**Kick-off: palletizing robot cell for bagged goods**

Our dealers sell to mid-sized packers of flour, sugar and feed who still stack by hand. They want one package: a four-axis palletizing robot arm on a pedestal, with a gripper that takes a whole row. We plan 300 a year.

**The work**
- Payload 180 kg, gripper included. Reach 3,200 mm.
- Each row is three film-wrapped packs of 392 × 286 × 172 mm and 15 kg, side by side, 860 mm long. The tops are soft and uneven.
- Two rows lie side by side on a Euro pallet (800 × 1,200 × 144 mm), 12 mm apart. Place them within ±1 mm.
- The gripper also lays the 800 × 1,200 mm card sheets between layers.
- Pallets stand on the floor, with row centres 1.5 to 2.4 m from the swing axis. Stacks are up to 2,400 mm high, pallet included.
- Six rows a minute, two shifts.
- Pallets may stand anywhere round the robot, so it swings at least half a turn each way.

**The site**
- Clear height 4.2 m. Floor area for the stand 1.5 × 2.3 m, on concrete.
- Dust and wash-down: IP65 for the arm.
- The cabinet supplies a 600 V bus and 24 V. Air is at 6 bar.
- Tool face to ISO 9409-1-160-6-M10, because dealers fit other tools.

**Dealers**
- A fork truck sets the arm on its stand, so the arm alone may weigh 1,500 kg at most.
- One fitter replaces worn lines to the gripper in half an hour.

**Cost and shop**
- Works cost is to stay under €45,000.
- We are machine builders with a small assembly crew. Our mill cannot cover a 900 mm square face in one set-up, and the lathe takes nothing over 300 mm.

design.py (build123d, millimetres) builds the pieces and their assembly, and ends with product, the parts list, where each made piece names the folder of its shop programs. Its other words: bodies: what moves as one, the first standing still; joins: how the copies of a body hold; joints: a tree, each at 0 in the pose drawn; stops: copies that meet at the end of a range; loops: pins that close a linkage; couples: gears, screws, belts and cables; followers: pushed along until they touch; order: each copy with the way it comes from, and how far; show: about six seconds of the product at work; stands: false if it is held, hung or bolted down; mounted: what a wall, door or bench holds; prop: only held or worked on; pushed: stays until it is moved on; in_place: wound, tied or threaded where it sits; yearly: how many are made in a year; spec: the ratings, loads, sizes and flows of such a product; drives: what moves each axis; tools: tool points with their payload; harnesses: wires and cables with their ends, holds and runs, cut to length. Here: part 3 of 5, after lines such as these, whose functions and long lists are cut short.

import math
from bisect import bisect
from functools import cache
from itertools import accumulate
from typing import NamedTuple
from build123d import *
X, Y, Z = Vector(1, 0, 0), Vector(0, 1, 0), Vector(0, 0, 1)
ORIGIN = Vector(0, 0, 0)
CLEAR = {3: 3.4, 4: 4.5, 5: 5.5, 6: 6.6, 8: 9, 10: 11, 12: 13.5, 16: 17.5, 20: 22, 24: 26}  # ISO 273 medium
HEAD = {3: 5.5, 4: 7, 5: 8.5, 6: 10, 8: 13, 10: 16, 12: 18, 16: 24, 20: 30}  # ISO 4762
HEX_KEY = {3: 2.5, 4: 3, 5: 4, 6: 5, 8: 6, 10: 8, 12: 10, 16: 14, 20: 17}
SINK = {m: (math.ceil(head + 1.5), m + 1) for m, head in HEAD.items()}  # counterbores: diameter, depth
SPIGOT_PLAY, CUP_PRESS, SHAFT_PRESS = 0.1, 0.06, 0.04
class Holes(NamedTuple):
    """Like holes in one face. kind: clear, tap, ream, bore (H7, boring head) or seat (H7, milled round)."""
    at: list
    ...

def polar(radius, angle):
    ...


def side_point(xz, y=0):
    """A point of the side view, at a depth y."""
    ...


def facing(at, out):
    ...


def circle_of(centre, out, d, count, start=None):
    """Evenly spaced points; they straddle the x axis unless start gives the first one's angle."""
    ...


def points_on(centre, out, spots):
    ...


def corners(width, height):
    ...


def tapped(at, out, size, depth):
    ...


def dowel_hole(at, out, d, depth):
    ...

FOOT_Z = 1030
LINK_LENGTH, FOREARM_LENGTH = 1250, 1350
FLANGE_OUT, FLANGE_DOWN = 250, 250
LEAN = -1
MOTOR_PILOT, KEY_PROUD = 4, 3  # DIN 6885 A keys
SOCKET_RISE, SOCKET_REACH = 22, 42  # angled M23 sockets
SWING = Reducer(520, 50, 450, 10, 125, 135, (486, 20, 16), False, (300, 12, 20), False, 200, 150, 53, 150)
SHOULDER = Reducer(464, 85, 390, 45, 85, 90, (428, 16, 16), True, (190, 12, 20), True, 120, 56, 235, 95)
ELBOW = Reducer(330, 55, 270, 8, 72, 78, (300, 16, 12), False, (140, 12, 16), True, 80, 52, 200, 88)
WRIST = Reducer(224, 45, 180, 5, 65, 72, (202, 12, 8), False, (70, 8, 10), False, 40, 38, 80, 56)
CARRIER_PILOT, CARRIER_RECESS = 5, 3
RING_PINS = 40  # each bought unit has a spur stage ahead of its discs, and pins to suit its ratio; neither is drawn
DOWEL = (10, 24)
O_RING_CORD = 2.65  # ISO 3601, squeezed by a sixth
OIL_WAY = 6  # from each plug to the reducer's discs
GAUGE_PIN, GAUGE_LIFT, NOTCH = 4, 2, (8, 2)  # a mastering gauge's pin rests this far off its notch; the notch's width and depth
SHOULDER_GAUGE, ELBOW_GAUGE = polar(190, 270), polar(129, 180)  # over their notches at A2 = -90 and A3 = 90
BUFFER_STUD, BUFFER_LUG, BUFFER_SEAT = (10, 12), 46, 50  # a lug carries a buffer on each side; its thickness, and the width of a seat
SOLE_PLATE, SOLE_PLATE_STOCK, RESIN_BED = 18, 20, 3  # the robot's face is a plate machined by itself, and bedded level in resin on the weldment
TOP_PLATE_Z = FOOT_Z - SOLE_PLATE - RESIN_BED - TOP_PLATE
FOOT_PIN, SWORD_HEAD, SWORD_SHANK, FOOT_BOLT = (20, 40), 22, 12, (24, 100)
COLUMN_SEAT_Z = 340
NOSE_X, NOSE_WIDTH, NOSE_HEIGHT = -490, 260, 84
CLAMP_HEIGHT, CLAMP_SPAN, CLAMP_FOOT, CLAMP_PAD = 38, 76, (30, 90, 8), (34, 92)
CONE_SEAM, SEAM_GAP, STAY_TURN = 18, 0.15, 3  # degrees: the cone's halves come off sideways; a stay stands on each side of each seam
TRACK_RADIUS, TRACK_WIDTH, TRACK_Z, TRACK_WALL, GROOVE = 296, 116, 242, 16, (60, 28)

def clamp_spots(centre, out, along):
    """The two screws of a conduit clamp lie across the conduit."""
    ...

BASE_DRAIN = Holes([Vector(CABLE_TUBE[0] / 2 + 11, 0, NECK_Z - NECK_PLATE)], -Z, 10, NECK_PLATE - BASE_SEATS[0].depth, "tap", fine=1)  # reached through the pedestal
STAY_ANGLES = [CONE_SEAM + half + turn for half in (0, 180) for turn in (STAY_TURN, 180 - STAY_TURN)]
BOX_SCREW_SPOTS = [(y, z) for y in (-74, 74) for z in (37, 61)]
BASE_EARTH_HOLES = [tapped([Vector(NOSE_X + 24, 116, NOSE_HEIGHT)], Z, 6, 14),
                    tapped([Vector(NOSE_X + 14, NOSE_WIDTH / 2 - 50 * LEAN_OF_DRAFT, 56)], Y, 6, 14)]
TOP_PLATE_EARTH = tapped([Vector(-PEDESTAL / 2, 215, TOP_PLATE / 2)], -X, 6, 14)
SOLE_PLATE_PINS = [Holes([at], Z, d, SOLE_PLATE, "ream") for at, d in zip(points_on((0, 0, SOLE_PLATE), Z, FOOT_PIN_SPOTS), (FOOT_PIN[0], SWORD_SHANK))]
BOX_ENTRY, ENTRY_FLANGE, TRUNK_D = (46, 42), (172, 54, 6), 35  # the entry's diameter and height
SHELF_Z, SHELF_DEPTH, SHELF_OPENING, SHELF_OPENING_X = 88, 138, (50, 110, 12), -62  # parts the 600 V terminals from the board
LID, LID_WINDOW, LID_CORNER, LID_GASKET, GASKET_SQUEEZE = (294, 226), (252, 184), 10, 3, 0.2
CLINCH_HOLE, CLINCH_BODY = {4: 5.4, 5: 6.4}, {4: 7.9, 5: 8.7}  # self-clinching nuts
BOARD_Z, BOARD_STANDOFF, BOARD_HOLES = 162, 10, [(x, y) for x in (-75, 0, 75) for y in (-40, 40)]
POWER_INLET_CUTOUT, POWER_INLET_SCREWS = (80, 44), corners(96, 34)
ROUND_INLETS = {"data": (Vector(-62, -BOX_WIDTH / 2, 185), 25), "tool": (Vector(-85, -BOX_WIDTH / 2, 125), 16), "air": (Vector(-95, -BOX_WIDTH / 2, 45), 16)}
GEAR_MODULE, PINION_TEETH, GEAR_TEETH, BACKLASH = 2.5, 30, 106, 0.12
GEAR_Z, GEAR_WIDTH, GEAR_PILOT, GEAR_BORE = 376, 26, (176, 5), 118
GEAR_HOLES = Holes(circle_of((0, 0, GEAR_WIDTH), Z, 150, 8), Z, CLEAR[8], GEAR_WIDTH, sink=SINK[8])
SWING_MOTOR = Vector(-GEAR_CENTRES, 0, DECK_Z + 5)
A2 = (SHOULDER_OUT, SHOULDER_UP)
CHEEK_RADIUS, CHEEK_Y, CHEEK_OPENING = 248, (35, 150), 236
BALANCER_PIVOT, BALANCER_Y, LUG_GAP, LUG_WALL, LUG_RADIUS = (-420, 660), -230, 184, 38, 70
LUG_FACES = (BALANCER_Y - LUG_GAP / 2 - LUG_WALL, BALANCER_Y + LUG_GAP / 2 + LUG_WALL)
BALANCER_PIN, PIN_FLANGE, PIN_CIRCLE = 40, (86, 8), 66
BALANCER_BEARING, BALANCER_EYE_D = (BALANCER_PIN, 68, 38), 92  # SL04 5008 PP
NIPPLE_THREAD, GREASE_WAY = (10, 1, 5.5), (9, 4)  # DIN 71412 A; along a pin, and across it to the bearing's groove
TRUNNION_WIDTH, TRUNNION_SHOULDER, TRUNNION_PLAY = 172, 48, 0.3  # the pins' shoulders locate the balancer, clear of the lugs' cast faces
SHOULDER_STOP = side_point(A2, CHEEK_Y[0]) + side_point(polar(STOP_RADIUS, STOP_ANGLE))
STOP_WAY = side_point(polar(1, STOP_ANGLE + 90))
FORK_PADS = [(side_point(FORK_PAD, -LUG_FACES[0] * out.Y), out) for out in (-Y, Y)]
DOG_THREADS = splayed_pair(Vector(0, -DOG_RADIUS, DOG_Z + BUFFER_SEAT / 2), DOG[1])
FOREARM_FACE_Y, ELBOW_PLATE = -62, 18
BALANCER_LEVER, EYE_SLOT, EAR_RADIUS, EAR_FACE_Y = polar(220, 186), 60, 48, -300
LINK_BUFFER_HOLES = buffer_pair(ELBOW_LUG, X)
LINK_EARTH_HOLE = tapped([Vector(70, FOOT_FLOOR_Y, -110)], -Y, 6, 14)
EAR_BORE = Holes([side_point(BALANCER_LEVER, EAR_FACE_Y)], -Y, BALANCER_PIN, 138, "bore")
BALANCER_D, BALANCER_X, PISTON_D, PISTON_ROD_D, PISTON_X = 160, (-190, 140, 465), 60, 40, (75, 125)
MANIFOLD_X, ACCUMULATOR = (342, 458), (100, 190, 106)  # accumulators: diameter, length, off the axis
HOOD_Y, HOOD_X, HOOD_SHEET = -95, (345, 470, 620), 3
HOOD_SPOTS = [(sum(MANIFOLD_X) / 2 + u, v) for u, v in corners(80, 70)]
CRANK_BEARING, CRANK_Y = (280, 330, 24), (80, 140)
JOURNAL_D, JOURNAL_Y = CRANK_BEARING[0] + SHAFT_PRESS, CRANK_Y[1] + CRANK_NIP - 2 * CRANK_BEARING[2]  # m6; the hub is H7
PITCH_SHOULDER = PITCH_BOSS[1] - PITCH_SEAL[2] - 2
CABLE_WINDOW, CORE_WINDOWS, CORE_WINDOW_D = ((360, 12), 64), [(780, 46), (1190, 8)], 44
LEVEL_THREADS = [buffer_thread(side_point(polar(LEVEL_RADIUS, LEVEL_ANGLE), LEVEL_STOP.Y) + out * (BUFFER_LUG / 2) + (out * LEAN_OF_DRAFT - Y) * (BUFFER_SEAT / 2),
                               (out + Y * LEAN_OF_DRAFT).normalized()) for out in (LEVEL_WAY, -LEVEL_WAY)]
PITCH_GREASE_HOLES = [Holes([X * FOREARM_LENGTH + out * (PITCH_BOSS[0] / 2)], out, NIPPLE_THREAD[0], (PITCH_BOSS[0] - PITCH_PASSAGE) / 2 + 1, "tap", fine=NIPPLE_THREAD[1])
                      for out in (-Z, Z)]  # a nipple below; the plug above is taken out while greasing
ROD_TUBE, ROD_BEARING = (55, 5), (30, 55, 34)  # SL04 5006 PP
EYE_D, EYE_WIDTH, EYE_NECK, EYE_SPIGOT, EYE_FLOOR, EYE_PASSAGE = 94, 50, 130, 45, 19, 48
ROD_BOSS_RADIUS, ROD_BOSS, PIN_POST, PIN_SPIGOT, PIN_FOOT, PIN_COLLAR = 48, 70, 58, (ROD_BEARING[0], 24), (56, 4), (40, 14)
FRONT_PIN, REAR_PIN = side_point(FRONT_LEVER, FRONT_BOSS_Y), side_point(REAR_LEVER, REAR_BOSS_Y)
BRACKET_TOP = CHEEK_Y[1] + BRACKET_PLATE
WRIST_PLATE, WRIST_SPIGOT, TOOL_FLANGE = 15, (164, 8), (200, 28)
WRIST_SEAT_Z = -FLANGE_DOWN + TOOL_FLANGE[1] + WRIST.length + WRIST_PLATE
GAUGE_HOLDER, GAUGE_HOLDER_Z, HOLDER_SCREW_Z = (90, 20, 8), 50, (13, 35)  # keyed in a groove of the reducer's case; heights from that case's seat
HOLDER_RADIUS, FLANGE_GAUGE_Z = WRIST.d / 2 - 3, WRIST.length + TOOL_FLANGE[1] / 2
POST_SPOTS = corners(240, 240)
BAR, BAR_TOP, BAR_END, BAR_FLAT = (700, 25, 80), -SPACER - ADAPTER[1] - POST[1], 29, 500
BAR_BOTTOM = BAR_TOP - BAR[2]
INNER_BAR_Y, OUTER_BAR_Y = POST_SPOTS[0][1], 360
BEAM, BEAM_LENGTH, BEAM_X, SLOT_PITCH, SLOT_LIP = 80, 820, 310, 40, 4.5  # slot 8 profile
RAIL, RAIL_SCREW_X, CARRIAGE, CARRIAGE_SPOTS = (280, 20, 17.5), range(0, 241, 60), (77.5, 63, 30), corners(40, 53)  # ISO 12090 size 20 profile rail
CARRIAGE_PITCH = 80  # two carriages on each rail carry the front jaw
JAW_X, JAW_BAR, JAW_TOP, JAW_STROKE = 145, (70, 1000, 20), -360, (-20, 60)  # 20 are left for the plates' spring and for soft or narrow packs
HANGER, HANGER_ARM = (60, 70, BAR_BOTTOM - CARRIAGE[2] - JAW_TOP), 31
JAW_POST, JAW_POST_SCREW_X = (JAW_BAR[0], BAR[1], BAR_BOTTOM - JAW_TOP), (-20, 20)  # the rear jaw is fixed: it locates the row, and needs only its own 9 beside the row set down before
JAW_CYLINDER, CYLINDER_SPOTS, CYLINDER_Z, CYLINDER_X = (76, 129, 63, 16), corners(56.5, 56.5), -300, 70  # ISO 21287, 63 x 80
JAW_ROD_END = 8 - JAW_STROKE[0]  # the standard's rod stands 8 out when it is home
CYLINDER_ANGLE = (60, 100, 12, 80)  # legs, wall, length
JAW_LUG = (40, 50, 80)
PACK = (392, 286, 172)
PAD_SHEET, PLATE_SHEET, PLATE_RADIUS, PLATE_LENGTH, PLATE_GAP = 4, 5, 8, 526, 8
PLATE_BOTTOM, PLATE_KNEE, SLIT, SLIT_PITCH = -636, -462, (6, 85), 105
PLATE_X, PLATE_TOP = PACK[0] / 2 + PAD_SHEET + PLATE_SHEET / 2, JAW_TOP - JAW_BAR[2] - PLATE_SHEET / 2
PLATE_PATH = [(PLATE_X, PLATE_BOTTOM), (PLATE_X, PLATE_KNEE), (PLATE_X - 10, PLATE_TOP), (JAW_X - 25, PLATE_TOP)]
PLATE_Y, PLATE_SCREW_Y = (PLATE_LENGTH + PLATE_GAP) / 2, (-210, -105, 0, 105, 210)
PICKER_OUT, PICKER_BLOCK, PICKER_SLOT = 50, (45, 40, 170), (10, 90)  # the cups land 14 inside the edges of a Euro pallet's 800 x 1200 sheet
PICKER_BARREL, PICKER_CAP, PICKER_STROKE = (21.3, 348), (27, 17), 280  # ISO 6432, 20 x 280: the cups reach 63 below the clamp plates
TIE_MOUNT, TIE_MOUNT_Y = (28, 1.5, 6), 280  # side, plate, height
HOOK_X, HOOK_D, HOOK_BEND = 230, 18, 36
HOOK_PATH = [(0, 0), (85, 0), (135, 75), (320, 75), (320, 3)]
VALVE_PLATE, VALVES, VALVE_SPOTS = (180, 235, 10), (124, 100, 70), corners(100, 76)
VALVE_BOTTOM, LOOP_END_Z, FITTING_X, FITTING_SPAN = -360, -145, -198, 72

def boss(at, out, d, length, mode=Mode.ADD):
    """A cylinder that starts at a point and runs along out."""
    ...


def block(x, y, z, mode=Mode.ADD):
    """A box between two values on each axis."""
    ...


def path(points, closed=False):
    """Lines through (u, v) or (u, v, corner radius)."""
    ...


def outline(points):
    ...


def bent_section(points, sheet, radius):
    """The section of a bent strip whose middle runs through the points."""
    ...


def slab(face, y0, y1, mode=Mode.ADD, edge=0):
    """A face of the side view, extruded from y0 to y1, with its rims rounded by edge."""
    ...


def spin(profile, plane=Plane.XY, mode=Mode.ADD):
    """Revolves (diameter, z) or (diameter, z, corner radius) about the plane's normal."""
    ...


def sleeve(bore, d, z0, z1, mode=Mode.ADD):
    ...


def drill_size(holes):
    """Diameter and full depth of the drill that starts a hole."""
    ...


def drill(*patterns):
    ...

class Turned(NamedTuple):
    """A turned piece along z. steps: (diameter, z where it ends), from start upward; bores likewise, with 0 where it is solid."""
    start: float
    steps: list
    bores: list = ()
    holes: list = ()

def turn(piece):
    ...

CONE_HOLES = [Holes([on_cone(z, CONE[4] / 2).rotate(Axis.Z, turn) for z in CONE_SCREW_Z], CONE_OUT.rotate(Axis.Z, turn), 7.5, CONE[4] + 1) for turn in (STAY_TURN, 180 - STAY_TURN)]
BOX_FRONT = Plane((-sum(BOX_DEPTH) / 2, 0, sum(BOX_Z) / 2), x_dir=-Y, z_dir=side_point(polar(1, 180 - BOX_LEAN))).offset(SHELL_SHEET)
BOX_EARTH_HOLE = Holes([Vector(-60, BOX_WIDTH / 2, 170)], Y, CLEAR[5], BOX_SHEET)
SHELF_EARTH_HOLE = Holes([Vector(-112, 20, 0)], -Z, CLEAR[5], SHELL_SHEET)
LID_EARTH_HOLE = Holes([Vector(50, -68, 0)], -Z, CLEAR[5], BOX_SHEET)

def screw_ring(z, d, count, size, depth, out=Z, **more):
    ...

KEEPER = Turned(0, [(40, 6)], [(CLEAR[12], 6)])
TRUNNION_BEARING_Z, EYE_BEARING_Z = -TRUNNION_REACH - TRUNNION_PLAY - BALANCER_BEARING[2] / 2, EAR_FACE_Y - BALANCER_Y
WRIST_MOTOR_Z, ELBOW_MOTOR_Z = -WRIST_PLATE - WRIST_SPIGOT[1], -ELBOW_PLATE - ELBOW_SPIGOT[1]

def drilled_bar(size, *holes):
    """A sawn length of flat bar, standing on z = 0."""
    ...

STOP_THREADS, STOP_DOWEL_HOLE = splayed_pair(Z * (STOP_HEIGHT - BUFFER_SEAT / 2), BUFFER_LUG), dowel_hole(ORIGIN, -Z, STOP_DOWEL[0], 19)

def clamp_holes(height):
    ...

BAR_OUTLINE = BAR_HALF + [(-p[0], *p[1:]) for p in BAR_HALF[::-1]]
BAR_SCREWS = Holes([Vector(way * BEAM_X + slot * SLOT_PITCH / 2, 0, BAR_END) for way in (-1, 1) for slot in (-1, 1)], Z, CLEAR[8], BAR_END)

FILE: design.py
BAR_WINDOWS = Holes([Vector(x, -BAR[1] / 2, 50) for x in (-170, -60, 0, 60, 170)], -Y, 22, BAR[1])
ANGLE_SCREW_X = (CYLINDER_X + 28, CYLINDER_X + 48)
FITTING_THREADS = tapped([Vector(FITTING_X + way * FITTING_SPAN / 2, 0, BAR[2]) for way in (-1, 1)], Z, 6, 14)
INNER_BAR_HOLES = [BAR_SCREWS, BAR_WINDOWS, FITTING_THREADS, tapped([Vector(x, 0, BAR[2]) for x, _ in POST_SPOTS[:2]], Z, 12, 24),
                   tapped([X * x for x in ANGLE_SCREW_X], -Z, 8, 20)]
HOOK_SCREWS = Holes([Vector(way * HOOK_X, BAR[1] / 2, BAR[2] / 2) for way in (-1, 1)], Y, CLEAR[10], BAR[1])
OUTER_BAR_HOLES = [BAR_SCREWS, BAR_WINDOWS, HOOK_SCREWS, tapped([X * x for x in RAIL_SCREW_X], -Z, 5, 13), tapped([X * (x - JAW_X) for x in JAW_POST_SCREW_X], -Z, 12, 21)]


def cross_bar(holes):
    with BuildPart() as bar:
        slab(outline(BAR_OUTLINE), -BAR[1] / 2, BAR[1] / 2)
        drill(*holes)
    return bar.part


def make_inner_bar():
    return cross_bar(INNER_BAR_HOLES)


def make_outer_bar():
    return cross_bar(OUTER_BAR_HOLES)


BEAM_CORES = corners(SLOT_PITCH, SLOT_PITCH)
BEAM_THREADS = [Holes(points_on(Z * (way * BEAM_LENGTH / 2), Z, BEAM_CORES), Z * way, 8, 24, "tap") for way in (-1, 1)]


def beam_section():
    half_slot = [(1, 4.1), (-SLOT_LIP, 4.1), (-SLOT_LIP, 10), (-7.5, 10), (-12.5, 5)]
    with BuildSketch(mode=Mode.PRIVATE) as profile:
        RectangleRounded(BEAM, BEAM, 4)
        with PolarLocations(BEAM / 2, 4):
            with Locations((0, -SLOT_PITCH / 2), (0, SLOT_PITCH / 2)):
                Polygon(*half_slot, *((u, -v) for u, v in half_slot[::-1]), align=None, mode=Mode.SUBTRACT)
        with PolarLocations(26.5, 4):
            RectangleRounded(20, 14, 2, mode=Mode.SUBTRACT)
        RectangleRounded(27, 27, 3, mode=Mode.SUBTRACT)
        with Locations(*BEAM_CORES):
            Circle(drill_size(BEAM_THREADS[0])[0] / 2, mode=Mode.SUBTRACT)
    return profile.face()


def make_long_beam():
    with BuildPart() as beam:
        extrude(beam_section(), BEAM_LENGTH / 2, both=True)
        drill(*BEAM_THREADS)
    return beam.part


HANGER_HOLES = Holes(points_on(Z * HANGER[2], Z, CARRIAGE_SPOTS), Z, CLEAR[6], HANGER[2])
HANGER_ARM_HOLES = Holes(points_on((-CARRIAGE_PITCH, 0, HANGER[2] - HANGER_ARM), Z, CARRIAGE_SPOTS), -Z, CLEAR[6], HANGER_ARM)
LUG_SPOTS = [(0, -14), (0, 14)]
LUG_SCREW = Holes([Vector(JAW_LUG[0] / 2, 0, CYLINDER_Z - JAW_TOP)], X, CLEAR[10], JAW_LUG[0])
LUG_THREADS = tapped(points_on(ORIGIN, Z, LUG_SPOTS), -Z, 8, 17)
JAW_HANGER_SCREWS = Holes([Vector(u, way * OUTER_BAR_Y + v, 0) for way in (-1, 1) for u, v in CARRIAGE_SPOTS], -Z, CLEAR[6], JAW_BAR[2], sink=(SINK[6][0], 13))
JAW_LUG_SCREWS = Holes([Vector(u, v - INNER_BAR_Y, 0) for u, v in LUG_SPOTS], -Z, CLEAR[8], JAW_BAR[2], sink=SINK[8])
JAW_POST_HOLES = Holes([Vector(x, 0, JAW_POST[2]) for x in JAW_POST_SCREW_X], Z, CLEAR[12], JAW_POST[2])
JAW_POST_SCREWS = Holes([Vector(x, way * OUTER_BAR_Y, 0) for way in (-1, 1) for x in JAW_POST_SCREW_X], -Z, CLEAR[12], JAW_BAR[2], sink=SINK[12])
JAW_PLATE_THREADS = Holes([Y * (way * PLATE_Y + y) for way in (-1, 1) for y in PLATE_SCREW_Y], -Z, 8, JAW_BAR[2], "tap")
ANGLE_SCREWS = Holes([Vector(x - CYLINDER_X, 0, -CYLINDER_ANGLE[2]) for x in ANGLE_SCREW_X], -Z, CLEAR[8], CYLINDER_ANGLE[2])
CYLINDER_SCREWS = Holes(points_on((CYLINDER_ANGLE[2], 0, CYLINDER_Z - BAR_BOTTOM), X, CYLINDER_SPOTS), X, CLEAR[8], CYLINDER_ANGLE[2])
ROD_PASSAGE = Holes([Vector(CYLINDER_ANGLE[2], 0, CYLINDER_Z - BAR_BOTTOM)], X, JAW_CYLINDER[3] + 6, CYLINDER_ANGLE[2])
SPACER_LENGTH = JAW_X - JAW_LUG[0] / 2 - CYLINDER_X - JAW_ROD_END
ROD_SPACER = (CLEAR[10], JAW_CYLINDER[3] + 2, SPACER_LENGTH)


def make_jaw_hanger():
    length, width, high = HANGER
    with BuildPart() as hanger:
        for reach, low in ((0, 0), (CARRIAGE_PITCH, high - HANGER_ARM)):
            block((-reach - length / 2, length / 2), (-width / 2, width / 2), (low, high))
        drill(HANGER_HOLES, HANGER_ARM_HOLES)
    return hanger.part


def make_rod_spacer():
    return plain_ring(*ROD_SPACER)


def make_jaw_lug():
    return drilled_bar(JAW_LUG, LUG_SCREW, LUG_THREADS)


def make_jaw_bar():
    return drilled_bar(JAW_BAR, JAW_HANGER_SCREWS, JAW_LUG_SCREWS, JAW_PLATE_THREADS)


def make_jaw_post():
    return drilled_bar(JAW_POST, JAW_POST_HOLES)


def make_fixed_jaw_bar():
    return drilled_bar(JAW_BAR, JAW_POST_SCREWS, JAW_PLATE_THREADS)


def make_cylinder_angle():
    reach, drop, wall, length = CYLINDER_ANGLE
    with BuildPart() as angle:
        slab(outline([(0, 0), (0, -drop), (wall, -drop), (wall, -wall), (reach, -wall), (reach, 0)]), -length / 2, length / 2)
        drill(ANGLE_SCREWS, CYLINDER_SCREWS, ROD_PASSAGE)
    return angle.part


SLIT_Y = [(k - 1.5) * SLIT_PITCH for k in range(4)]
PLATE_SCREWS = Holes([Vector(JAW_X, y, PLATE_TOP - PLATE_SHEET / 2) for y in PLATE_SCREW_Y], -Z, CLEAR[8], PLATE_SHEET)


def make_clamp_plate():
    with BuildPart() as plate:
        slab(bent_section(PLATE_PATH, PLATE_SHEET, PLATE_RADIUS), -PLATE_LENGTH / 2, PLATE_LENGTH / 2)
        with BuildSketch(Plane.YZ.offset(PLATE_X)):
            with Locations([(y, PLATE_BOTTOM) for y in SLIT_Y]):
                SlotOverall(2 * SLIT[1], SLIT[0], rotation=90)
        extrude(amount=PLATE_SHEET, both=True, mode=Mode.SUBTRACT)
        drill(PLATE_SCREWS)
    return plate.part


def make_grip_pad():
    with BuildPart() as grip:
        with BuildSketch():
            RectangleRounded(PLATE_LENGTH - 2, PLATE_KNEE - PLATE_BOTTOM - 12, 3, align=(Align.CENTER, Align.MIN))
            with Locations([(y, 0) for y in SLIT_Y]):
                SlotOverall(2 * SLIT[1], SLIT[0], rotation=90, mode=Mode.SUBTRACT)
        extrude(amount=PAD_SHEET)
    return grip.part


PICKER_BOTTOM, PICKER_ARM_TOP, PICKER_FLOOR = -BEAM / 2 - 15, BEAM / 2 + 5, 10
PICKER_NOSE, PICKER_NUT = (22, 1.5, 20), (32, 8)  # ISO 6432, bore 20; the cylinder is turned until its port is in line, and locked by the nut
PICKER_TOP = PICKER_BOTTOM + PICKER_BLOCK[2]
PICKER_OUTLINE = [(-BEAM / 2, PICKER_BOTTOM, 4), (PICKER_OUT + PICKER_BLOCK[0] / 2, PICKER_BOTTOM, 4), (PICKER_OUT + PICKER_BLOCK[0] / 2, PICKER_TOP, 4),
                  (PICKER_OUT - PICKER_BLOCK[0] / 2, PICKER_TOP, 4), (PICKER_OUT - PICKER_BLOCK[0] / 2, PICKER_ARM_TOP, 14), (-BEAM / 2, PICKER_ARM_TOP, 4)]
PICKER_SCREWS = Holes(points_on(Y * (-PICKER_BLOCK[1] / 2), -Y, BEAM_CORES), -Y, CLEAR[8], PICKER_BLOCK[1])
PICKER_SEAT = Holes([Vector(PICKER_OUT, 0, PICKER_TOP)], Z, PICKER_NOSE[0] + 0.5, PICKER_BLOCK[2], sink=(PICKER_CAP[0] + 1, PICKER_BLOCK[2] - PICKER_FLOOR))
PICKER_SHOULDER = PICKER_BOTTOM + PICKER_FLOOR
PICKER_PORT = Holes([Vector(PICKER_OUT, -PICKER_BLOCK[1] / 2, PICKER_SHOULDER + 9)], -Y, 17, PICKER_BLOCK[1])  # for the lower port's fitting
PICKER_WINDOW = Vector(PICKER_OUT + PICKER_BLOCK[0] / 2, 0, PICKER_BOTTOM + PICKER_BLOCK[2] / 2)


def make_picker_block():
    with BuildPart() as holder:
        slab(outline(PICKER_OUTLINE), -PICKER_BLOCK[1] / 2, PICKER_BLOCK[1] / 2)
        with BuildSketch(facing(PICKER_WINDOW, X)):
            SlotOverall(*PICKER_SLOT[::-1], rotation=90)
        extrude(amount=-PICKER_BLOCK[0] / 2, mode=Mode.SUBTRACT)
        drill(PICKER_SCREWS, PICKER_SEAT, PICKER_PORT)
    return holder.part


HOOK_THREAD = tapped([ORIGIN], -X, 10, 18)


def make_hose_hook():
    with BuildPart() as hook:
        with BuildSketch(Plane.YZ):
            Circle(HOOK_D / 2)
        sweep(path=path([(*spot, HOOK_BEND) for spot in HOOK_PATH]))
        drill(HOOK_THREAD)
    return hook.part


VALVE_CENTRE = Vector(0, VALVE_BOTTOM + VALVES[1] / 2, VALVE_PLATE[2])
VALVE_PLATE_SCREWS = Holes(points_on((0, BAR_BOTTOM - BEAM / 2, VALVE_PLATE[2]), Z, corners(152, SLOT_PITCH)), Z, CLEAR[8], VALVE_PLATE[2])
VALVE_PLATE_THREADS = [Holes(points_on(VALVE_CENTRE, Z, VALVE_SPOTS) + clamp_spots((0, LOOP_END_Z, VALVE_PLATE[2]), Z, Y), Z, 6, VALVE_PLATE[2], "tap")]


def valve_plate_outline():
    with BuildSketch(mode=Mode.PRIVATE) as plate:
        with Locations((0, VALVE_BOTTOM + VALVE_PLATE[1] / 2)):
            RectangleRounded(*VALVE_PLATE[:2], 8)
    return plate.face()


def make_valve_plate():
    with BuildPart() as plate:
        extrude(valve_plate_outline(), VALVE_PLATE[2])
        drill(VALVE_PLATE_SCREWS, *VALVE_PLATE_THREADS)
    return plate.part


# ================================================================ standard parts
def hexagon(across, z0, z1, mode=Mode.ADD):
    extrude(Plane.XY.offset(z0) * outline([polar(across / math.sqrt(3), 60 * k) for k in range(6)]), z1 - z0, mode=mode)


def shank(size, length):
    return [(0, -length), (size - min(1.2, size / 4), -length), (size, min(0.6, size / 8) - length), (size, 0)]


@cache
def cap_screw(size, length):
    with BuildPart() as screw:
        spin([*shank(size, length), (HEAD[size], 0), (HEAD[size], 0.9 * size), (0.9 * HEAD[size], size), (0, size)])
        hexagon(HEX_KEY[size], 0.45 * size, size, Mode.SUBTRACT)
    return screw.part


@cache
def button_screw(size, length):
    head, high, key = {5: (9.5, 2.75, 3), 6: (10.5, 3.3, 4)}[size]
    with BuildPart() as screw:
        spin([*shank(size, length), (head, 0), (head, 0.15 * high), (0.8 * head, 0.65 * high), (0.5 * head, high), (0, high)])
        hexagon(key, 0.4 * high, high, Mode.SUBTRACT)
    return screw.part


def foot_bolt():
    with BuildPart() as bolt:
        spin([*shank(*FOOT_BOLT), (0, 0)])
        hexagon(36, 0, 15)
    return bolt.part


def plain_ring(bore, d, width):
    with BuildPart() as ring:
        sleeve(bore, d, 0, width)
    return ring.part


@cache
def dowel(d, length):
    with BuildPart() as pin:
        spin([(0, 0), (0.8 * d, 0), (d, 0.1 * d), (d, length - 0.1 * d), (0.8 * d, length), (0, length)])
    return pin.part


def stud(size, length):
    with BuildPart() as rod:
        spin([*shank(size, length), (0, 0)])
    return rod.part


@cache
def bearing(size, outer):
    """One ring of a rolling bearing; the inner one carries the rollers, as a ridge."""
    bore, d, width = size
    race, roller, play = (bore + d) / 2, (d - bore) / 5, 0.06 * outer
    with BuildPart() as ring:
        spin([(d if outer else bore, 0), (race + play, 0), (race + play, 0.25 * width - play), (race + roller + play, 0.25 * width - play),
              (race + roller + play, 0.75 * width + play), (race + play, 0.75 * width + play), (race + play, width), (d if outer else bore, width)])
    return ring.part


def oil_plug():  # DIN 908 M16 x 1.5
    with BuildPart() as plug:
        spin([*shank(16, 12), (21, 0), (21, 3), (0, 3)])
        hexagon(8, -4, 3, Mode.SUBTRACT)
    return plug.part


def gauge_cartridge(reach):
    with BuildPart() as gauge:
        spin([*shank(8, 8), (14, 0), (14, 14), (17, 14), (17, 24, 2), (0, 24)])
        hexagon(16, 0, 7)
        spin([(0, GAUGE_LIFT - reach), (GAUGE_PIN, GAUGE_LIFT - reach, 1.5), (GAUGE_PIN, 0), (0, 0)])
    return gauge.part


def stop_buffer(size):
    d, length = size.d, size.length
    with BuildPart() as buffer:  # base, tube and crowned cap
        spin([*shank(*BUFFER_STUD), (d + 4, 0), (d + 4, 5), (d, 5), (d, length - 2, 2), (d / 3, length), (0, length)])
        sleeve(0, 0.85 * d, 5, length - 10, Mode.SUBTRACT)
        boss(Z * 8, X, 2, d, Mode.SUBTRACT)
    return buffer.part


def grease_nipple():
    with BuildPart() as nipple:
        spin([*shank(NIPPLE_THREAD[0], NIPPLE_THREAD[2]), (8, 3), (4.8, 5.5), (6.5, 7.5), (4.5, 10.5), (0, 10.5)])
        hexagon(11, 0, 3)
    return nipple.part


def sword_pin():  # DIN 6321 C, relieved along the line to the round pin
    d = FOOT_PIN[0]
    with BuildPart() as pin:
        turn(Turned(-SWORD_SHANK, [(SWORD_SHANK + SHAFT_PRESS, 0), (d - SPIGOT_PLAY / 2, SWORD_HEAD)]))
        for side in (-1, 1):
            block((side * d / 4, side * d), (-d, d), (0, SWORD_HEAD), Mode.SUBTRACT)
    return pin.part


def drain_plug():
    with BuildPart() as plug:
        add(stud(BASE_DRAIN.d, 8))
        hexagon(5, -4, 0, Mode.SUBTRACT)
    return plug.part


def shaft_seal(bore, d, width):
    with BuildPart() as seal:  # its lip is drawn into the shaft
        spin([(d, 0), (d, width), (bore + 1, width), (bore + 1, 5), (bore - 1.2, 3), (bore + 1, 1), (bore + 6, 1), (bore + 6, width - 3), (d - 5, width - 3), (d - 5, 0)])
    return seal.part


def round_grommet(hole, depth, lip):
    with BuildPart() as grommet:
        spin([(hole - 8, -depth), (hole, -depth), (hole, 0), (hole + 2 * lip, 0), (hole + 2 * lip, 6, 3), (hole - 8, 6, 6)])
    return grommet.part


def box_grommet():
    width, height, radius = SHELF_OPENING
    with BuildPart() as grommet:
        for grown, start, length, mode in ((3, 0, 2, Mode.ADD), (0, -5, 5, Mode.ADD), (-2, -5, 7, Mode.SUBTRACT)):
            with BuildSketch(Plane.XY.offset(start)):
                RectangleRounded(width + 2 * grown, height + 2 * grown, radius + grown)
            extrude(amount=length, mode=mode)
    return grommet.part

def cable_entry():  # its insert's hole for each cable is drawn as one bore
    (width, height, thick), (d, middle) = ENTRY_FLANGE, BOX_ENTRY
    with BuildPart() as entry:
        with BuildSketch():
            with Locations((0, middle)):
                RectangleRounded(width, height, 8)
        extrude(amount=thick)
        boss((0, middle, 0), -Z, d, 20)
        drill(Holes([Vector(0, middle, thick)], Z, TRUNK_D, thick + 20, "bore"), Holes(points_on(Z * thick, Z, BOX_SCREW_SPOTS), Z, CLEAR[6], thick))
    return entry.part


def nut(size, across, height):
    with BuildPart() as body:
        hexagon(across, 0, height)
        boss(ORIGIN, Z, size, height, Mode.SUBTRACT)
    return body.part


def clinch_nut(size):
    shank, d = CLINCH_HOLE[size], CLINCH_BODY[size]
    with BuildPart() as body:
        spin([(size, -0.9), (shank, -0.9), (shank, 0), (d, 0), (d, 2), (size, 2)])
    return body.part


def tie_mount():
    side, plate, height = TIE_MOUNT
    with BuildPart() as mount:
        block((-side / 2, side / 2), (-side / 2, side / 2), (0, plate))
        block((-6, 6), (-3, 3), (plate, height))
        block((-3, 3), (-3, 3), (plate, height - plate), Mode.SUBTRACT)
    return mount.part


def sealing_cap():
    with BuildPart() as cap:
        spin([(0, 0), (CORE_WINDOW_D - 4, 0), (CORE_WINDOW_D - 4, -9), (CORE_WINDOW_D - 1, -9), (CORE_WINDOW_D + 0.2, -7), (CORE_WINDOW_D + 0.2, 0), (49, 0), (48, 2), (0, 2)])
    return cap.part


@cache
def conduit_clamp(bore):
    with BuildPart() as clamp:
        with BuildSketch():
            RectangleRounded(*CLAMP_FOOT[:2], 6)
        extrude(amount=CLAMP_FOOT[2])
        with BuildSketch(Plane.YZ):
            Rectangle(bore - 6, CLAMP_HEIGHT, align=(Align.CENTER, Align.MIN))
            with Locations((0, CLAMP_HEIGHT)):
                Circle(bore / 2 + 6)
                Circle(bore / 2, mode=Mode.SUBTRACT)
        extrude(amount=CLAMP_FOOT[0] / 2, both=True)
        drill(clamp_holes(CLAMP_FOOT[2]))
    return clamp.part


def panel_socket(thread, bore=0):
    mouth = bore + 1 if bore else thread - 6
    with BuildPart() as socket:
        spin([(bore, -14), (thread, -14), (thread, 0), (thread + 7, 0), (thread + 7, 4), (thread - 2, 4), (thread - 2, 22), (mouth, 22), (mouth, 10), (bore, 10)])
    return socket.part


def power_inlet():
    width, height = POWER_INLET_CUTOUT
    with BuildPart() as inlet:
        with BuildSketch():
            RectangleRounded(width + 28, height + 4, 4)
        extrude(amount=4)
        with BuildSketch(Plane.XY.offset(-8)):
            RectangleRounded(width - 1, height - 1, 3)
        extrude(amount=36)
        block((4 - width / 2, width / 2 - 4), (4 - height / 2, height / 2 - 4), (12, 28), Mode.SUBTRACT)
        drill(Holes(points_on(Z * 4, Z, POWER_INLET_SCREWS), Z, CLEAR[4], 4))
    return inlet.part


# ================================================================ servo motors: the flange face is z = 0, the shaft points to +z
def motor_stations(motor):
    """Where stator, end shield, brake and housing begin and end, behind the flange."""
    return [-round(share * motor.length) for share in (0.12, 0.61, 0.65, 0.71, 0.86, 0.89)]


def motor_screws(motor):
    return Holes(circle_of(Z * -motor.flange, Z, motor.circle, 4), -Z, CLEAR[motor.screw], motor.flange)


def motor_socket(motor, which):
    return Vector(motor.side / 2 + SOCKET_RISE, motor.hand * SOCKET_REACH, -motor.sockets[which])


@cache
def motor_housing(motor):
    _, _, shield, shield_end, _, end = motor_stations(motor)
    with BuildPart() as housing:
        with BuildSketch():
            Rectangle(motor.side, motor.side)
            Circle(motor.corner_d / 2, mode=Mode.INTERSECT)
        extrude(amount=end)
        with BuildSketch(Plane.XY.offset(-motor.flange)):
            with PolarLocations(motor.circle / 2 + 0.75 * motor.screw, 4, 45):
                Circle(2 * motor.screw)
        extrude(amount=end, mode=Mode.SUBTRACT)
        boss(ORIGIN, Z, motor.pilot_d - 1.2 * SPIGOT_PLAY, MOTOR_PILOT)
        journal = motor.shaft_d + 8
        spin([(0, MOTOR_PILOT), (journal + 24, MOTOR_PILOT), (journal + 24, -1), (journal + 1, -1), (journal + 1, -8), (journal + 30, -8), (journal + 30, -20), (motor.bore, -20),
              (motor.bore, shield), (journal + 30, shield), (journal + 30, shield - 12), (journal + 4, shield - 12), (journal + 4, shield_end),
              (motor.bore, shield_end), (motor.bore, end), (0, end)], mode=Mode.SUBTRACT)
        for which in (0, 1):
            mouth = motor_socket(motor, which)
            block((motor.side / 2, mouth.X), (-13, 13), (mouth.Z - 13, mouth.Z + 13))
            boss(mouth, Y * -motor.hand, 28, SOCKET_REACH + 14)
        drill(motor_screws(motor))
    return housing.part


@cache
def motor_cap(motor):
    end, d = motor_stations(motor)[-1], motor.bore + 10
    with BuildPart() as cap:
        spin([(d, end), (d, end - 12, 4), (motor.bore / 2 + 16, end - 14), (motor.bore / 2 + 14, -motor.length, 4), (0, -motor.length), (0, 4 - motor.length),
              (motor.bore / 2, 4 - motor.length), (motor.bore / 2, end)])
    return cap.part


@cache
def motor_stator(motor):
    start, end = motor_stations(motor)[:2]
    gap, heads = 0.6 * motor.bore + 2, 0.06 * motor.length
    with BuildPart() as stator:
        sleeve(gap + 6, motor.bore - 10, end, start)
        sleeve(gap, motor.bore, end + heads, start - heads)
    return stator.part


@cache
def motor_rotor(motor):
    start, end, shield, _, brake_end, _ = motor_stations(motor)
    journal, magnets, heads, tail = motor.shaft_d + 8, 0.6 * motor.bore, 0.06 * motor.length, 6 - motor.length
    with BuildPart() as rotor:
        spin([(0, tail), (18, tail), (18, brake_end), (journal, brake_end), (journal, shield + 0.1), (journal + 8, shield + 0.1), (journal + 8, end + heads), (magnets, end + heads),
              (magnets, start - heads), (journal + 8, start - heads), (journal + 8, -20.1), (journal, -20.1), (journal, 0), (motor.shaft_d, 0),
              (motor.shaft_d, motor.shaft - 1), (motor.shaft_d - 2, motor.shaft), (0, motor.shaft)])
        block((motor.shaft_d / 2 - 4, motor.shaft_d / 2 + KEY_PROUD), (-motor.key / 2, motor.key / 2), (6, motor.shaft - 6))
        drill(tapped([Z * motor.shaft], Z, motor.screw, 28))
    return rotor.part


def motor_bearing(motor):
    return plain_ring(motor.shaft_d + 8.06, motor.shaft_d + 38, 12)


def motor_bearings(motor, *frames):
    ring = motor_bearing(motor)
    return [frame * Pos(0, 0, z) * ring for frame in frames for z in (-20, motor_stations(motor)[2] - 12)]


@cache
def motor_brake(motor):
    start, end = motor_stations(motor)[3:5]
    with BuildPart() as brake:
        sleeve(motor.shaft_d + 9, motor.bore - 12, end, start)
        sleeve(motor.bore - 24, motor.bore, start - 12, start - 6, Mode.SUBTRACT)
    return brake.part


@cache
def motor_resolver(motor):
    with BuildPart() as resolver:
        sleeve(19, motor.bore / 2, 4 - motor.length, 22 - motor.length)
    return resolver.part


# ================================================================ cycloidal reducers: the case's seat is z = 0, the carrier's face looks to +z
class Inside(NamedTuple):
    outer: float  # main bearings
    inner: float
    width: float
    low: float  # the band of pins and discs
    high: float
    pin: float


def inside(reducer):
    span, outer = reducer.spigot + reducer.body, round(0.92 * reducer.body_d) - 4
    return Inside(outer, outer - round(0.1 * reducer.body_d) - 8, round(0.2 * span), round(0.36 * span) - reducer.spigot, reducer.body - round(0.36 * span), round(reducer.body_d / 36))


def case_screws(reducer):
    return screw_ring(reducer.flange, *reducer.case_screws, reducer.flange, sink=SINK[reducer.case_screws[2]] if reducer.sunk else (0, 0))


def carrier_screws(reducer):
    circle, count, size = reducer.carrier_screws
    rear = CARRIER_RECESS - reducer.spigot
    if reducer.through:
        return screw_ring(rear, circle, count, size, reducer.length - rear, -Z, sink=SINK[size])
    return tapped(circle_of(Z * reducer.length, Z, circle, count), Z, size, 1.5 * size + 4)


def case_ports(reducer):
    """Fill and drain plug, between two of the ring's pins; the swing reducer is filled through the column and drained through the base."""
    sizes = inside(reducer)
    heights = [] if reducer is SWING else [(Y, sizes.high - 8), (-Y, max(sizes.low + 4, 16))]
    return [Holes([out * (reducer.d / 2) + Z * z], out, 16, 16, "tap", True, (24, 2), 1.5) for out, z in heights]


HOLDER_THREADS = tapped([Vector(-HOLDER_RADIUS, 0, z) for z in HOLDER_SCREW_Z], -X, 6, 12)


def o_ring_d(reducer):
    return reducer.body_d - 4.4


def reducer_case(reducer):
    sizes, spigot = inside(reducer), reducer.body_d - 0.06
    with BuildPart() as case:
        sleeve(sizes.outer, spigot, -reducer.spigot, reducer.body)
        sleeve(sizes.outer, reducer.d, 0, reducer.flange)
        sleeve(sizes.outer - 12, spigot, sizes.low, sizes.high)
        with BuildSketch(Plane.XY.offset(sizes.low + 1)):
            with PolarLocations(sizes.outer / 2 - 6, RING_PINS, 180 / RING_PINS):
                Circle(sizes.pin / 2)
        extrude(amount=sizes.high - sizes.low - 2)
        sleeve(o_ring_d(reducer), reducer.body_d, -4, 0, Mode.SUBTRACT)
        drill(case_screws(reducer), *case_ports(reducer))
        for port in case_ports(reducer):
            boss(port.at[0], -port.out, OIL_WAY, reducer.d / 2, Mode.SUBTRACT)
        if reducer in (SHOULDER, ELBOW):  # the mastering notch
            spot = Vector(*(SHOULDER_GAUGE if reducer is SHOULDER else ELBOW_GAUGE))
            vee = outline([(0, -NOTCH[0] / 2), (0, NOTCH[0] / 2), (-NOTCH[1], 0)])
            extrude(Plane(spot + Z * reducer.body, x_dir=Z, z_dir=spot) * vee, NOTCH[0], both=True, mode=Mode.SUBTRACT)
        if reducer is WRIST:
            block((-reducer.d, -HOLDER_RADIUS), (-GAUGE_HOLDER[1] / 2, GAUGE_HOLDER[1] / 2), (0, reducer.flange), Mode.SUBTRACT)
            drill(HOLDER_THREADS)
    return case.part


def reducer_o_ring(reducer):
    with BuildPart() as ring:
        with BuildSketch(Plane.XZ):
            with Locations(((o_ring_d(reducer) + O_RING_CORD) / 2, -2)):
                Circle(O_RING_CORD / 2)
        revolve(axis=Axis.Z)
    return ring.part


def reducer_carrier(reducer):
    sizes, rear, screws = inside(reducer), CARRIER_RECESS - reducer.spigot, carrier_screws(reducer)
    lip, pilot, face = sizes.inner + 8, reducer.pilot_d - 0.06, reducer.length
    with BuildPart() as carrier:
        spin([(0, rear), (lip, rear), (lip, sizes.low - sizes.width - 0.05), (sizes.inner, sizes.low - sizes.width - 0.05), (sizes.inner, sizes.low), (0, sizes.low)])
        with BuildSketch(Plane.XY.offset(sizes.low)):
            with Locations([(at.X, at.Y) for at in screws.at]):
                Circle(0.8 * reducer.carrier_screws[2] + 1)
        extrude(amount=sizes.high - sizes.low)
        spin([(0, sizes.high), (sizes.inner, sizes.high), (sizes.inner, sizes.high + sizes.width + 0.05), (lip, sizes.high + sizes.width + 0.05), (lip, face),
              (pilot, face), (pilot, face + CARRIER_PILOT - 1), (pilot - 2, face + CARRIER_PILOT), (0, face + CARRIER_PILOT)])
        boss(Z * rear, Z, reducer.shaft_d + 0.08, (face + CARRIER_PILOT if reducer is SWING else sizes.high + 14) - rear, Mode.SUBTRACT)
        drill(screws, dowel_hole((reducer.dowel, 0, face), Z, DOWEL[0], 12))
        if reducer is SWING:  # from behind the seal to the base's drain
            boss(Z * (sizes.high + sizes.width + 8), -X, OIL_WAY + 2, lip, Mode.SUBTRACT)
    return carrier.part


def reducer_discs(reducer, frame):
    sizes = inside(reducer)
    tip, lobes, thick = (sizes.outer - sizes.pin) / 2 - 6.5, RING_PINS - 1, (sizes.high - sizes.low) / 2
    wave = [polar(tip - 0.4 * sizes.pin * (1 - math.sin(k * math.pi / 2)), 90 * k / lobes) for k in range(4 * lobes + 1)]
    with BuildPart() as disc:  # drawn on centre and clear of the pins
        with BuildSketch():
            with BuildLine():
                for k in range(0, 4 * lobes, 2):
                    ThreePointArc(*wave[k:k + 3])
            make_face()
            Circle(reducer.shaft_d / 2 + 3.05, mode=Mode.SUBTRACT)
            with Locations([(at.X, at.Y) for at in carrier_screws(reducer).at]):
                Circle(0.8 * reducer.carrier_screws[2] + 2, mode=Mode.SUBTRACT)
        extrude(amount=thick - 0.3, dir=Z)
    return [frame * Pos(0, 0, sizes.low + k * (thick + 0.3)) * Rot(0, 0, 180 * k) * disc.part for k in (0, 1)]


def reducer_bearings(reducer, frame):
    sizes = inside(reducer)
    ring = plain_ring(sizes.inner + 0.08, sizes.outer, sizes.width)
    return [frame * Pos(0, 0, z) * ring for z in (sizes.low - sizes.width, sizes.high)]


def reducer_seals(reducer, frame):
    """One at each end; the swing reducer is open to the gear room above it."""
    sizes = inside(reducer)
    with BuildPart() as seal:
        sleeve(sizes.inner + 8.1, sizes.outer, reducer.body - 7, reducer.body)
        sleeve(sizes.inner + 6.4, sizes.inner + 10, reducer.body - 6, reducer.body - 5)  # the lip, drawn into the carrier
        sleeve(sizes.inner + 12, sizes.outer - 4, reducer.body - 7, reducer.body - 2, Mode.SUBTRACT)
    return copies(seal.part, [frame] + [on(frame, Z * (reducer.body + CARRIER_RECESS - reducer.spigot), -Z)] * (reducer is not SWING))


def reducer_input(reducer, motor, motor_z):
    sizes = inside(reducer)
    with BuildPart() as shaft:
        boss(Z * (motor_z + 5), Z, reducer.shaft_d, sizes.high + 7 - motor_z)
        boss(Z * (sizes.low + 0.2), Z, reducer.shaft_d + 6, sizes.high - sizes.low - 0.4)  # the eccentrics with their rollers
        boss(Z * motor_z, Z, motor.shaft_d + 0.04, motor.shaft + 2, Mode.SUBTRACT)
        block((0, motor.shaft_d / 2 + KEY_PROUD + 0.3), (-motor.key / 2 - 0.02, motor.key / 2 + 0.02), (motor_z, motor_z + motor.shaft), Mode.SUBTRACT)
    return shaft.part


SLEEVE_TOP = COLUMN_SEAT_Z - GEAR_Z - GEAR_PILOT[1]
SLEEVE_THREADS = tapped([Vector(at.X, at.Y, SLEEVE_TOP) for at in GEAR_HOLES.at], -Z, 8, 17)


def swing_input():
    sizes = inside(SWING)
    with BuildPart() as shaft:
        sleeve(GEAR_BORE, SWING.shaft_d, SLEEVE_TOP, sizes.high + 30)
        sleeve(GEAR_BORE, SWING.shaft_d + 6, sizes.low + 0.2, sizes.high - 0.2)
        sleeve(GEAR_BORE, GEAR_PILOT[0] - 0.06, SLEEVE_TOP, SLEEVE_TOP + 26)
        drill(SLEEVE_THREADS)
    return shaft.part


# ================================================================ balancer
HOOD_THREADS = tapped([side_point(spot, HOOD_Y) for spot in HOOD_SPOTS], -Y, 6, 13)
ACCUMULATOR_PORTS = Holes([Vector(MANIFOLD_X[0], 0, side * ACCUMULATOR[2]) for side in (1, -1)], -X, 22, 14, "tap", fine=1.5)


def balancer_cylinder():
    rear, step, front = BALANCER_X
    off, gallery = ACCUMULATOR[2], front - 44
    with BuildPart() as cylinder:
        spin([(0, rear), (BALANCER_D - 30, rear, 25), (BALANCER_D, rear + 90, 60), (BALANCER_D, step, 15), (108, step), (108, front, 8), (0, front)], Plane.YZ)
        boss(Y * (-TRUNNION_WIDTH / 2), Y, BALANCER_EYE_D, TRUNNION_WIDTH)
        manifold = [(-HOOD_Y, -60), (-HOOD_Y, 60), (24, off + 24), (-24, off + 24)]
        extrude(Plane.YZ.offset(MANIFOLD_X[0]) * outline(manifold + [(-y, -z) for y, z in manifold]), MANIFOLD_X[1] - MANIFOLD_X[0])
        boss((sum(MANIFOLD_X) / 2, -HOOD_Y, 0), Y, 50, 16)  # pressure gauge
        boss(X * (PISTON_X[0] - 5), X, PISTON_D, front - PISTON_X[0] - 30, Mode.SUBTRACT)
        boss(X * (front - 40), X, PISTON_ROD_D + 0.1, 40, Mode.SUBTRACT)
        boss((gallery, 0, -off - 10), Z, 16, 2 * off + 20, Mode.SUBTRACT)  # oil ways from the rod's side to both accumulators
        for at in ACCUMULATOR_PORTS.at:
            boss(at, X, 14, gallery - at.X, Mode.SUBTRACT)
        drill(HOOD_THREADS, ACCUMULATOR_PORTS, *(Holes([out * (TRUNNION_WIDTH / 2)], out, BALANCER_BEARING[1] - 8, BALANCER_BEARING[2] + 3, sink=BALANCER_BEARING[1:]) for out in (-Y, Y)))
    return cylinder.part


def accumulator():
    d, length, _ = ACCUMULATOR
    with BuildPart() as vessel:
        spin([(0, -12), (22, -12), (22, 0), (d, 0, 25), (d, length, 35), (14, length), (14, length + 6), (0, length + 6)])
    return vessel.part


def balancer_rod(length):
    with BuildPart() as rod:
        boss(X * PISTON_X[0], X, PISTON_D - 0.1, PISTON_X[1] - PISTON_X[0])
        boss(X * PISTON_X[1], X, PISTON_ROD_D, length - PISTON_X[1] - 25)
        boss((length, 4 - EYE_SLOT / 2, 0), Y, BALANCER_EYE_D, EYE_SLOT - 8)
        boss((length, -EYE_SLOT / 2, 0), Y, BALANCER_BEARING[1], EYE_SLOT, Mode.SUBTRACT)
    return rod.part


# ================================================================ the gripper's bought units
RAIL_SCREWS = Holes([Vector(x, 0, -RAIL[2]) for x in RAIL_SCREW_X], -Z, 6, RAIL[2], sink=(9.5, 8.5))
CARRIAGE_THREADS = Holes(points_on(Z * -CARRIAGE[2], Z, CARRIAGE_SPOTS), -Z, 6, 10, "tap")
CYLINDER_THREADS = tapped(points_on(ORIGIN, X, CYLINDER_SPOTS), X, 8, 16)
JAW_ROD_THREAD = tapped([X * JAW_ROD_END], X, 10, 18)
JAW_PISTON_X = (-112 - JAW_STROKE[0], -96 - JAW_STROKE[0])
JAW_PORT_X = (-115, -14)


def rail_section(play):
    half = [(RAIL[1] / 2 + play, 0), (RAIL[1] / 2 + play, -6), (RAIL[1] / 2 - 3 + play, -9), (RAIL[1] / 2 + play, -12), (RAIL[1] / 2 + play, -RAIL[2] - play)]
    return Plane.YZ * outline(half + [(-u, v) for u, v in half[::-1]])


def guide_rail():
    with BuildPart() as rail:
        extrude(Pos(sum(RAIL_SCREW_X) / len(RAIL_SCREW_X), 0) * rail_section(0), RAIL[0] / 2, both=True)
        drill(RAIL_SCREWS)
    return rail.part


def guide_carriage():
    length, width, high = CARRIAGE
    with BuildPart() as carriage:
        block((-length / 2, length / 2), (-21, 21), (2 - high, -4.6))
        block((-26, 26), (-width / 2, width / 2), (-high, 10 - high))
        extrude(rail_section(0.05), length, both=True, mode=Mode.SUBTRACT)
        drill(CARRIAGE_THREADS)
    return carriage.part


def jaw_cylinder():
    side, length, bore, rod = JAW_CYLINDER
    with BuildPart() as cylinder:
        with BuildSketch(Plane.YZ):
            RectangleRounded(side, side, 8)
        extrude(amount=-length)
        boss(X * (JAW_PISTON_X[0] + JAW_STROKE[0]), X, bore, JAW_PISTON_X[1] - JAW_PISTON_X[0] + JAW_STROKE[1] - JAW_STROKE[0], Mode.SUBTRACT)
        boss(ORIGIN, -X, rod + 0.1, length / 2, Mode.SUBTRACT)
        for x in JAW_PORT_X:
            boss((x, -side / 2, 0), -Y, 13, 14)
        drill(CYLINDER_THREADS)
    return cylinder.part


def jaw_piston():
    with BuildPart() as piston:
        boss(X * JAW_PISTON_X[0], X, JAW_CYLINDER[2] - 0.1, JAW_PISTON_X[1] - JAW_PISTON_X[0])
        boss(X * JAW_PISTON_X[1], X, JAW_CYLINDER[3], JAW_ROD_END - JAW_PISTON_X[1])
        drill(JAW_ROD_THREAD)
    return piston.part


PICKER_ROD_END, CUP_THREAD, CUP_PORT = PICKER_SHOULDER - 44, 12, (10, -8)


def picker_cylinder():
    (d, length), (cap, deep) = PICKER_BARREL, PICKER_CAP
    nose, tip, low, top = PICKER_NOSE[0], PICKER_SHOULDER - PICKER_NOSE[2], PICKER_SHOULDER, PICKER_SHOULDER + length
    with BuildPart() as cylinder:
        spin([(8.1, tip), (nose, tip), (nose, low), (cap, low), (cap, low + deep), (d, low + deep), (d, top - deep), (cap, top - deep),
              (cap, top, 2), (0, top), (0, top - 22), (20, top - 22), (20, low + 22), (8.1, low + 22)])
    return cylinder.part


def picker_rod():
    low, high = PICKER_SHOULDER + 22 + PICKER_STROKE, PICKER_SHOULDER + PICKER_BARREL[1] - 22
    with BuildPart() as rod:
        spin([(0, PICKER_ROD_END), (8, PICKER_ROD_END), (8, low), (19.9, low), (19.9, high), (0, high)])
    return rod.part


def suction_cup():
    d = 2 * CUP_PORT[0]
    with BuildPart() as cup:
        spin([(0, 0), (8, 0), (8, CUP_THREAD), (d, CUP_THREAD), (d, -17), (48, -24), (32, -32), (52, -45), (48, -45), (26, -32), (38, -24), (5, -18), (5, -4), (0, -4)])
    return cup.part


def slot_nut():
    with BuildPart() as nut:
        extrude(Plane.YZ * outline([(-7, -SLOT_LIP), (-7, -8.5), (-5, -10.5), (5, -10.5), (7, -8.5), (7, -SLOT_LIP)]), 11, both=True)
        boss(ORIGIN, -Z, 8, 12, Mode.SUBTRACT)
    return nut.part


VALVE_SCREWS = Holes(points_on(Z * VALVES[2], Z, VALVE_SPOTS), Z, CLEAR[6], VALVES[2], sink=(12, 9))


def valve_terminal():
    width, height, deep = VALVES
    with BuildPart() as valves:
        with BuildSketch():
            RectangleRounded(width, height, 4)
        extrude(amount=deep)
        block((-16, 16), (-38, 38), (deep - 12, deep), Mode.SUBTRACT)
        for x in (-36, -26, 26, 36):
            block((x - 0.75, x + 0.75), (-height, height), (deep - 2, deep), Mode.SUBTRACT)
        drill(VALVE_SCREWS)
    return valves.part


FITTING_SCREWS = Holes([Vector(way * FITTING_SPAN / 2, 0, CLAMP_FOOT[2]) for way in (-1, 1)], Z, CLEAR[6], CLAMP_FOOT[2])


def regulator():
    with BuildPart() as unit:
        block((-44, 44), (-14, 14), (0, CLAMP_FOOT[2]))
        spin([(0, 8), (44, 8), (44, 64), (38, 64), (38, 160, 6), (0, 160)])
        block((-25, 25), (-25, 25), (60, 120))
        boss((25, 0, 95), X, 40, 6)
        drill(FITTING_SCREWS)
    return unit.part


def sensor_box():
    with BuildPart() as unit:
        block((-44, 44), (-14, 14), (0, CLAMP_FOOT[2]))
        block((-26, 26), (-16, 16), (CLAMP_FOOT[2], 160))
        drill(FITTING_SCREWS)
    return unit.part


def pack():
    with BuildPart() as bundle:  # fifteen bags in film
        Box(PACK[0] - 12, PACK[1] - 14, PACK[2] - 8, align=(Align.CENTER, Align.CENTER, Align.CENTER))
        with BuildSketch():
            with GridLocations((PACK[0] + 2) / 5, PACK[1] / 3, 5, 3):
                RectangleRounded((PACK[0] + 2) / 5 - 2, PACK[1] / 3 - 2, 12)
        extrude(amount=PACK[2] / 2, both=True)
    return bundle.part


# ================================================================ where things stand
def on(frame, at, out, x_dir=None):
    """A place on a face, with z out of it."""
    return frame * (Plane(at, x_dir=x_dir, z_dir=out) if x_dir else facing(at, out)).location


def point(frame, *at):
    return (frame * Pos(Vector(*at))).position


def way(frame, direction):
    return point(frame, direction) - frame.position


def seats(holes, *frames, lift=0):
    """The places of the screws in these holes."""
    return [on(frame, at + holes.out * (lift - holes.sink[1]), holes.out) for frame in frames for at in holes.at]


def behind(holes, frame):
    """The places at the far ends of through holes."""
    return [on(frame, at - holes.out * holes.depth, -holes.out) for at in holes.at]


def copies(piece, places):
    return [place * piece for place in places]


WORLD = Location()
BASE = Pos(0, 0, FOOT_Z)
TOP_PLATE_AT, SOLE_PLATE_AT = Pos(0, 0, TOP_PLATE_Z), BASE * Pos(0, 0, -SOLE_PLATE)
AXIS_2 = BASE * Pos(side_point(A2))
LINK = AXIS_2 * Rot(0, LEAN, 0)
AXIS_3 = Pos(point(LINK, 0, 0, LINK_LENGTH))
HAND = AXIS_3 * Pos(FOREARM_LENGTH, 0, 0)
TOOL = HAND * Pos(FLANGE_OUT, 0, -FLANGE_DOWN)

BOX = BASE * Pos(NOSE_X, 0, 0)
BOARD_AT = on(BOX, (-BOARD_STANDOFF, 0, BOARD_Z), -X, -Y)
INLETS = {name: on(BOX, at, -Y) for name, (at, _) in ROUND_INLETS.items()}
SHELF_AT = BOX * Pos(0, 0, SHELF_Z)
LID_AT = BOX * BOX_FRONT.offset(LID_GASKET * (1 - GASKET_SQUEEZE)).location
EARTH_STUDS = [*seats(SHELF_EARTH_HOLE, SHELF_AT), *seats(BOX_EARTH_HOLE, BOX), *seats(LID_EARTH_HOLE, LID_AT)]
EARTH_SCREWS = [*seats(BASE_EARTH_HOLES[0], BASE), *seats(BASE_EARTH_HOLES[1], BASE), *seats(TOP_PLATE_EARTH, TOP_PLATE_AT), *seats(LINK_EARTH_HOLE, LINK)]
CONE_HALVES = [BASE * Rot(0, 0, CONE_SEAM + half) for half in (0, 180)]
CONE_SCREWS = [place for half in CONE_HALVES for holes in CONE_HOLES for place in seats(holes, half)]
STAYS = [BASE * Rot(0, 0, angle) for angle in STAY_ANGLES]
SWING_AT = on(BASE, (0, 0, COLUMN_SEAT_Z), -Z)
SHOULDER_AT = on(AXIS_2, Y * CHEEK_Y[0], -Y)
SHOULDER_CARRIER_AT = on(LINK, Y * CHEEK_Y[0], -Y)
ELBOW_AT = on(AXIS_3, Y * (FOREARM_FACE_Y - ELBOW_PLATE), -Y)
ELBOW_CARRIER_AT = on(LINK, (0, FOREARM_FACE_Y - ELBOW_PLATE, LINK_LENGTH), -Y)
WRIST_AT = on(HAND, (FLANGE_OUT, 0, WRIST_SEAT_Z - WRIST_PLATE), -Z)
CASES = [(SWING, SWING_AT), (SHOULDER, SHOULDER_AT), (ELBOW, ELBOW_AT), (WRIST, WRIST_AT)]
CARRIERS = [(SWING, SWING_AT), (SHOULDER, SHOULDER_CARRIER_AT), (ELBOW, ELBOW_CARRIER_AT), (WRIST, WRIST_AT)]
GEAR_TURN = Rot(0, 0, 180 / GEAR_TEETH)
GEAR_AT = BASE * GEAR_TURN * Pos(0, 0, GEAR_Z)
PINION_AT = on(BASE, (SWING_MOTOR.X, 0, GEAR_Z), Z, -X)
MAIN_MOTORS = [on(BASE, SWING_MOTOR, -Z, -X), on(AXIS_2, Y * BRACKET_TOP, -Y, -X), on(ELBOW_AT, Z * ELBOW_MOTOR_Z, Z, -Y)]
WRIST_MOTOR_AT = on(WRIST_AT, Z * WRIST_MOTOR_Z, Z, Y)
SHOULDER_MOTOR_Z = CHEEK_Y[0] - BRACKET_TOP

BALANCER_EYE = point(LINK, side_point(BALANCER_LEVER, BALANCER_Y))
BALANCER_LINE = BALANCER_EYE - point(BASE, side_point(BALANCER_PIVOT, BALANCER_Y))
BALANCER_AT = on(WORLD, BALANCER_EYE - BALANCER_LINE, BALANCER_LINE.cross(Y), BALANCER_LINE)
TRUNNIONS = [on(BASE, side_point(BALANCER_PIVOT, y), out) for y, out in zip(LUG_FACES, (-Y, Y))]
EYE_PIN_AT = on(LINK, EAR_BORE.at[0], -Y)
BALANCER_PINS = [*TRUNNIONS, EYE_PIN_AT]
BALANCER_BEARINGS = [pin * Pos(0, 0, z - BALANCER_BEARING[2] / 2) for pin, z in zip(BALANCER_PINS, (TRUNNION_BEARING_Z, TRUNNION_BEARING_Z, EYE_BEARING_Z))]
EYE_SPACERS = [on(WORLD, BALANCER_EYE + out * (BALANCER_BEARING[2] / 2), out) for out in (-Y, Y)]
NIPPLES = [*(pin * Pos(0, 0, PIN_FLANGE[1]) for pin in BALANCER_PINS), *seats(PITCH_GREASE_HOLES[0], AXIS_3)]
STOP_AT = on(BASE, SHOULDER_STOP, -Y, STOP_WAY)
COVER_AT = BASE * Pos(0, 0, TRACK_Z)
SLIDER_AT = COVER_AT * Pos(0, 0, -GROOVE[1])
BUFFERS = {name: [place for holes in threads for place in seats(holes, frame)] for name, frame, threads in (
    ("Swing buffer", BASE, DOG_THREADS), ("Shoulder buffer", STOP_AT, STOP_THREADS), ("Elbow buffer", LINK, LINK_BUFFER_HOLES), ("Buffer", AXIS_3, LEVEL_THREADS))}
HOLDER_AT = on(WRIST_AT, (-HOLDER_RADIUS, 0, GAUGE_HOLDER_Z), -X, Z)
FOOT_PIN_PLACES = [seats(hole, SOLE_PLATE_AT)[0] * Rot(0, 0, 45) for hole in SOLE_PLATE_PINS]
FORKS = [on(BASE, (at.X, at.Y, 0), out, Z.cross(out)) for at, out in FORK_PADS]

ROD_PINS = [on(AXIS_2, REAR_PIN, Y), on(AXIS_3, REAR_PIN, Y), on(AXIS_3, FRONT_PIN, Y), on(HAND, FRONT_PIN, Y)]
EYES = [on(WORLD, point(pin, Z * (PIN_COLLAR[1] + EYE_FLOOR)), Y, toward) for pin, toward in zip(ROD_PINS, (way(LINK, Z), way(LINK, -Z), X, -X))]
ROD_BEARINGS = [eye * Pos(0, 0, -EYE_FLOOR) for eye in EYES]
EYE_CAPS = [eye * Pos(0, 0, EYE_WIDTH / 2) for eye in EYES]

KEEPERS = [*(place * Pos(0, 0, ROD_BEARING[2]) for place in ROD_BEARINGS), on(PINION_AT, ORIGIN, -Z)]
KEEPER_SCREWS = [place * Pos(0, 0, KEEPER.steps[0][1]) for place in KEEPERS]
CRANK_BEARINGS = [on(AXIS_3, Y * (JOURNAL_Y + k * CRANK_BEARING[2]), Y) for k in (0, 1)]
PITCH_AT = on(HAND, ORIGIN, Y)
PITCH_BEARINGS = [on(HAND, Y * (side * PITCH_SHOULDER), Y * -side) for side in (-1, 1)]
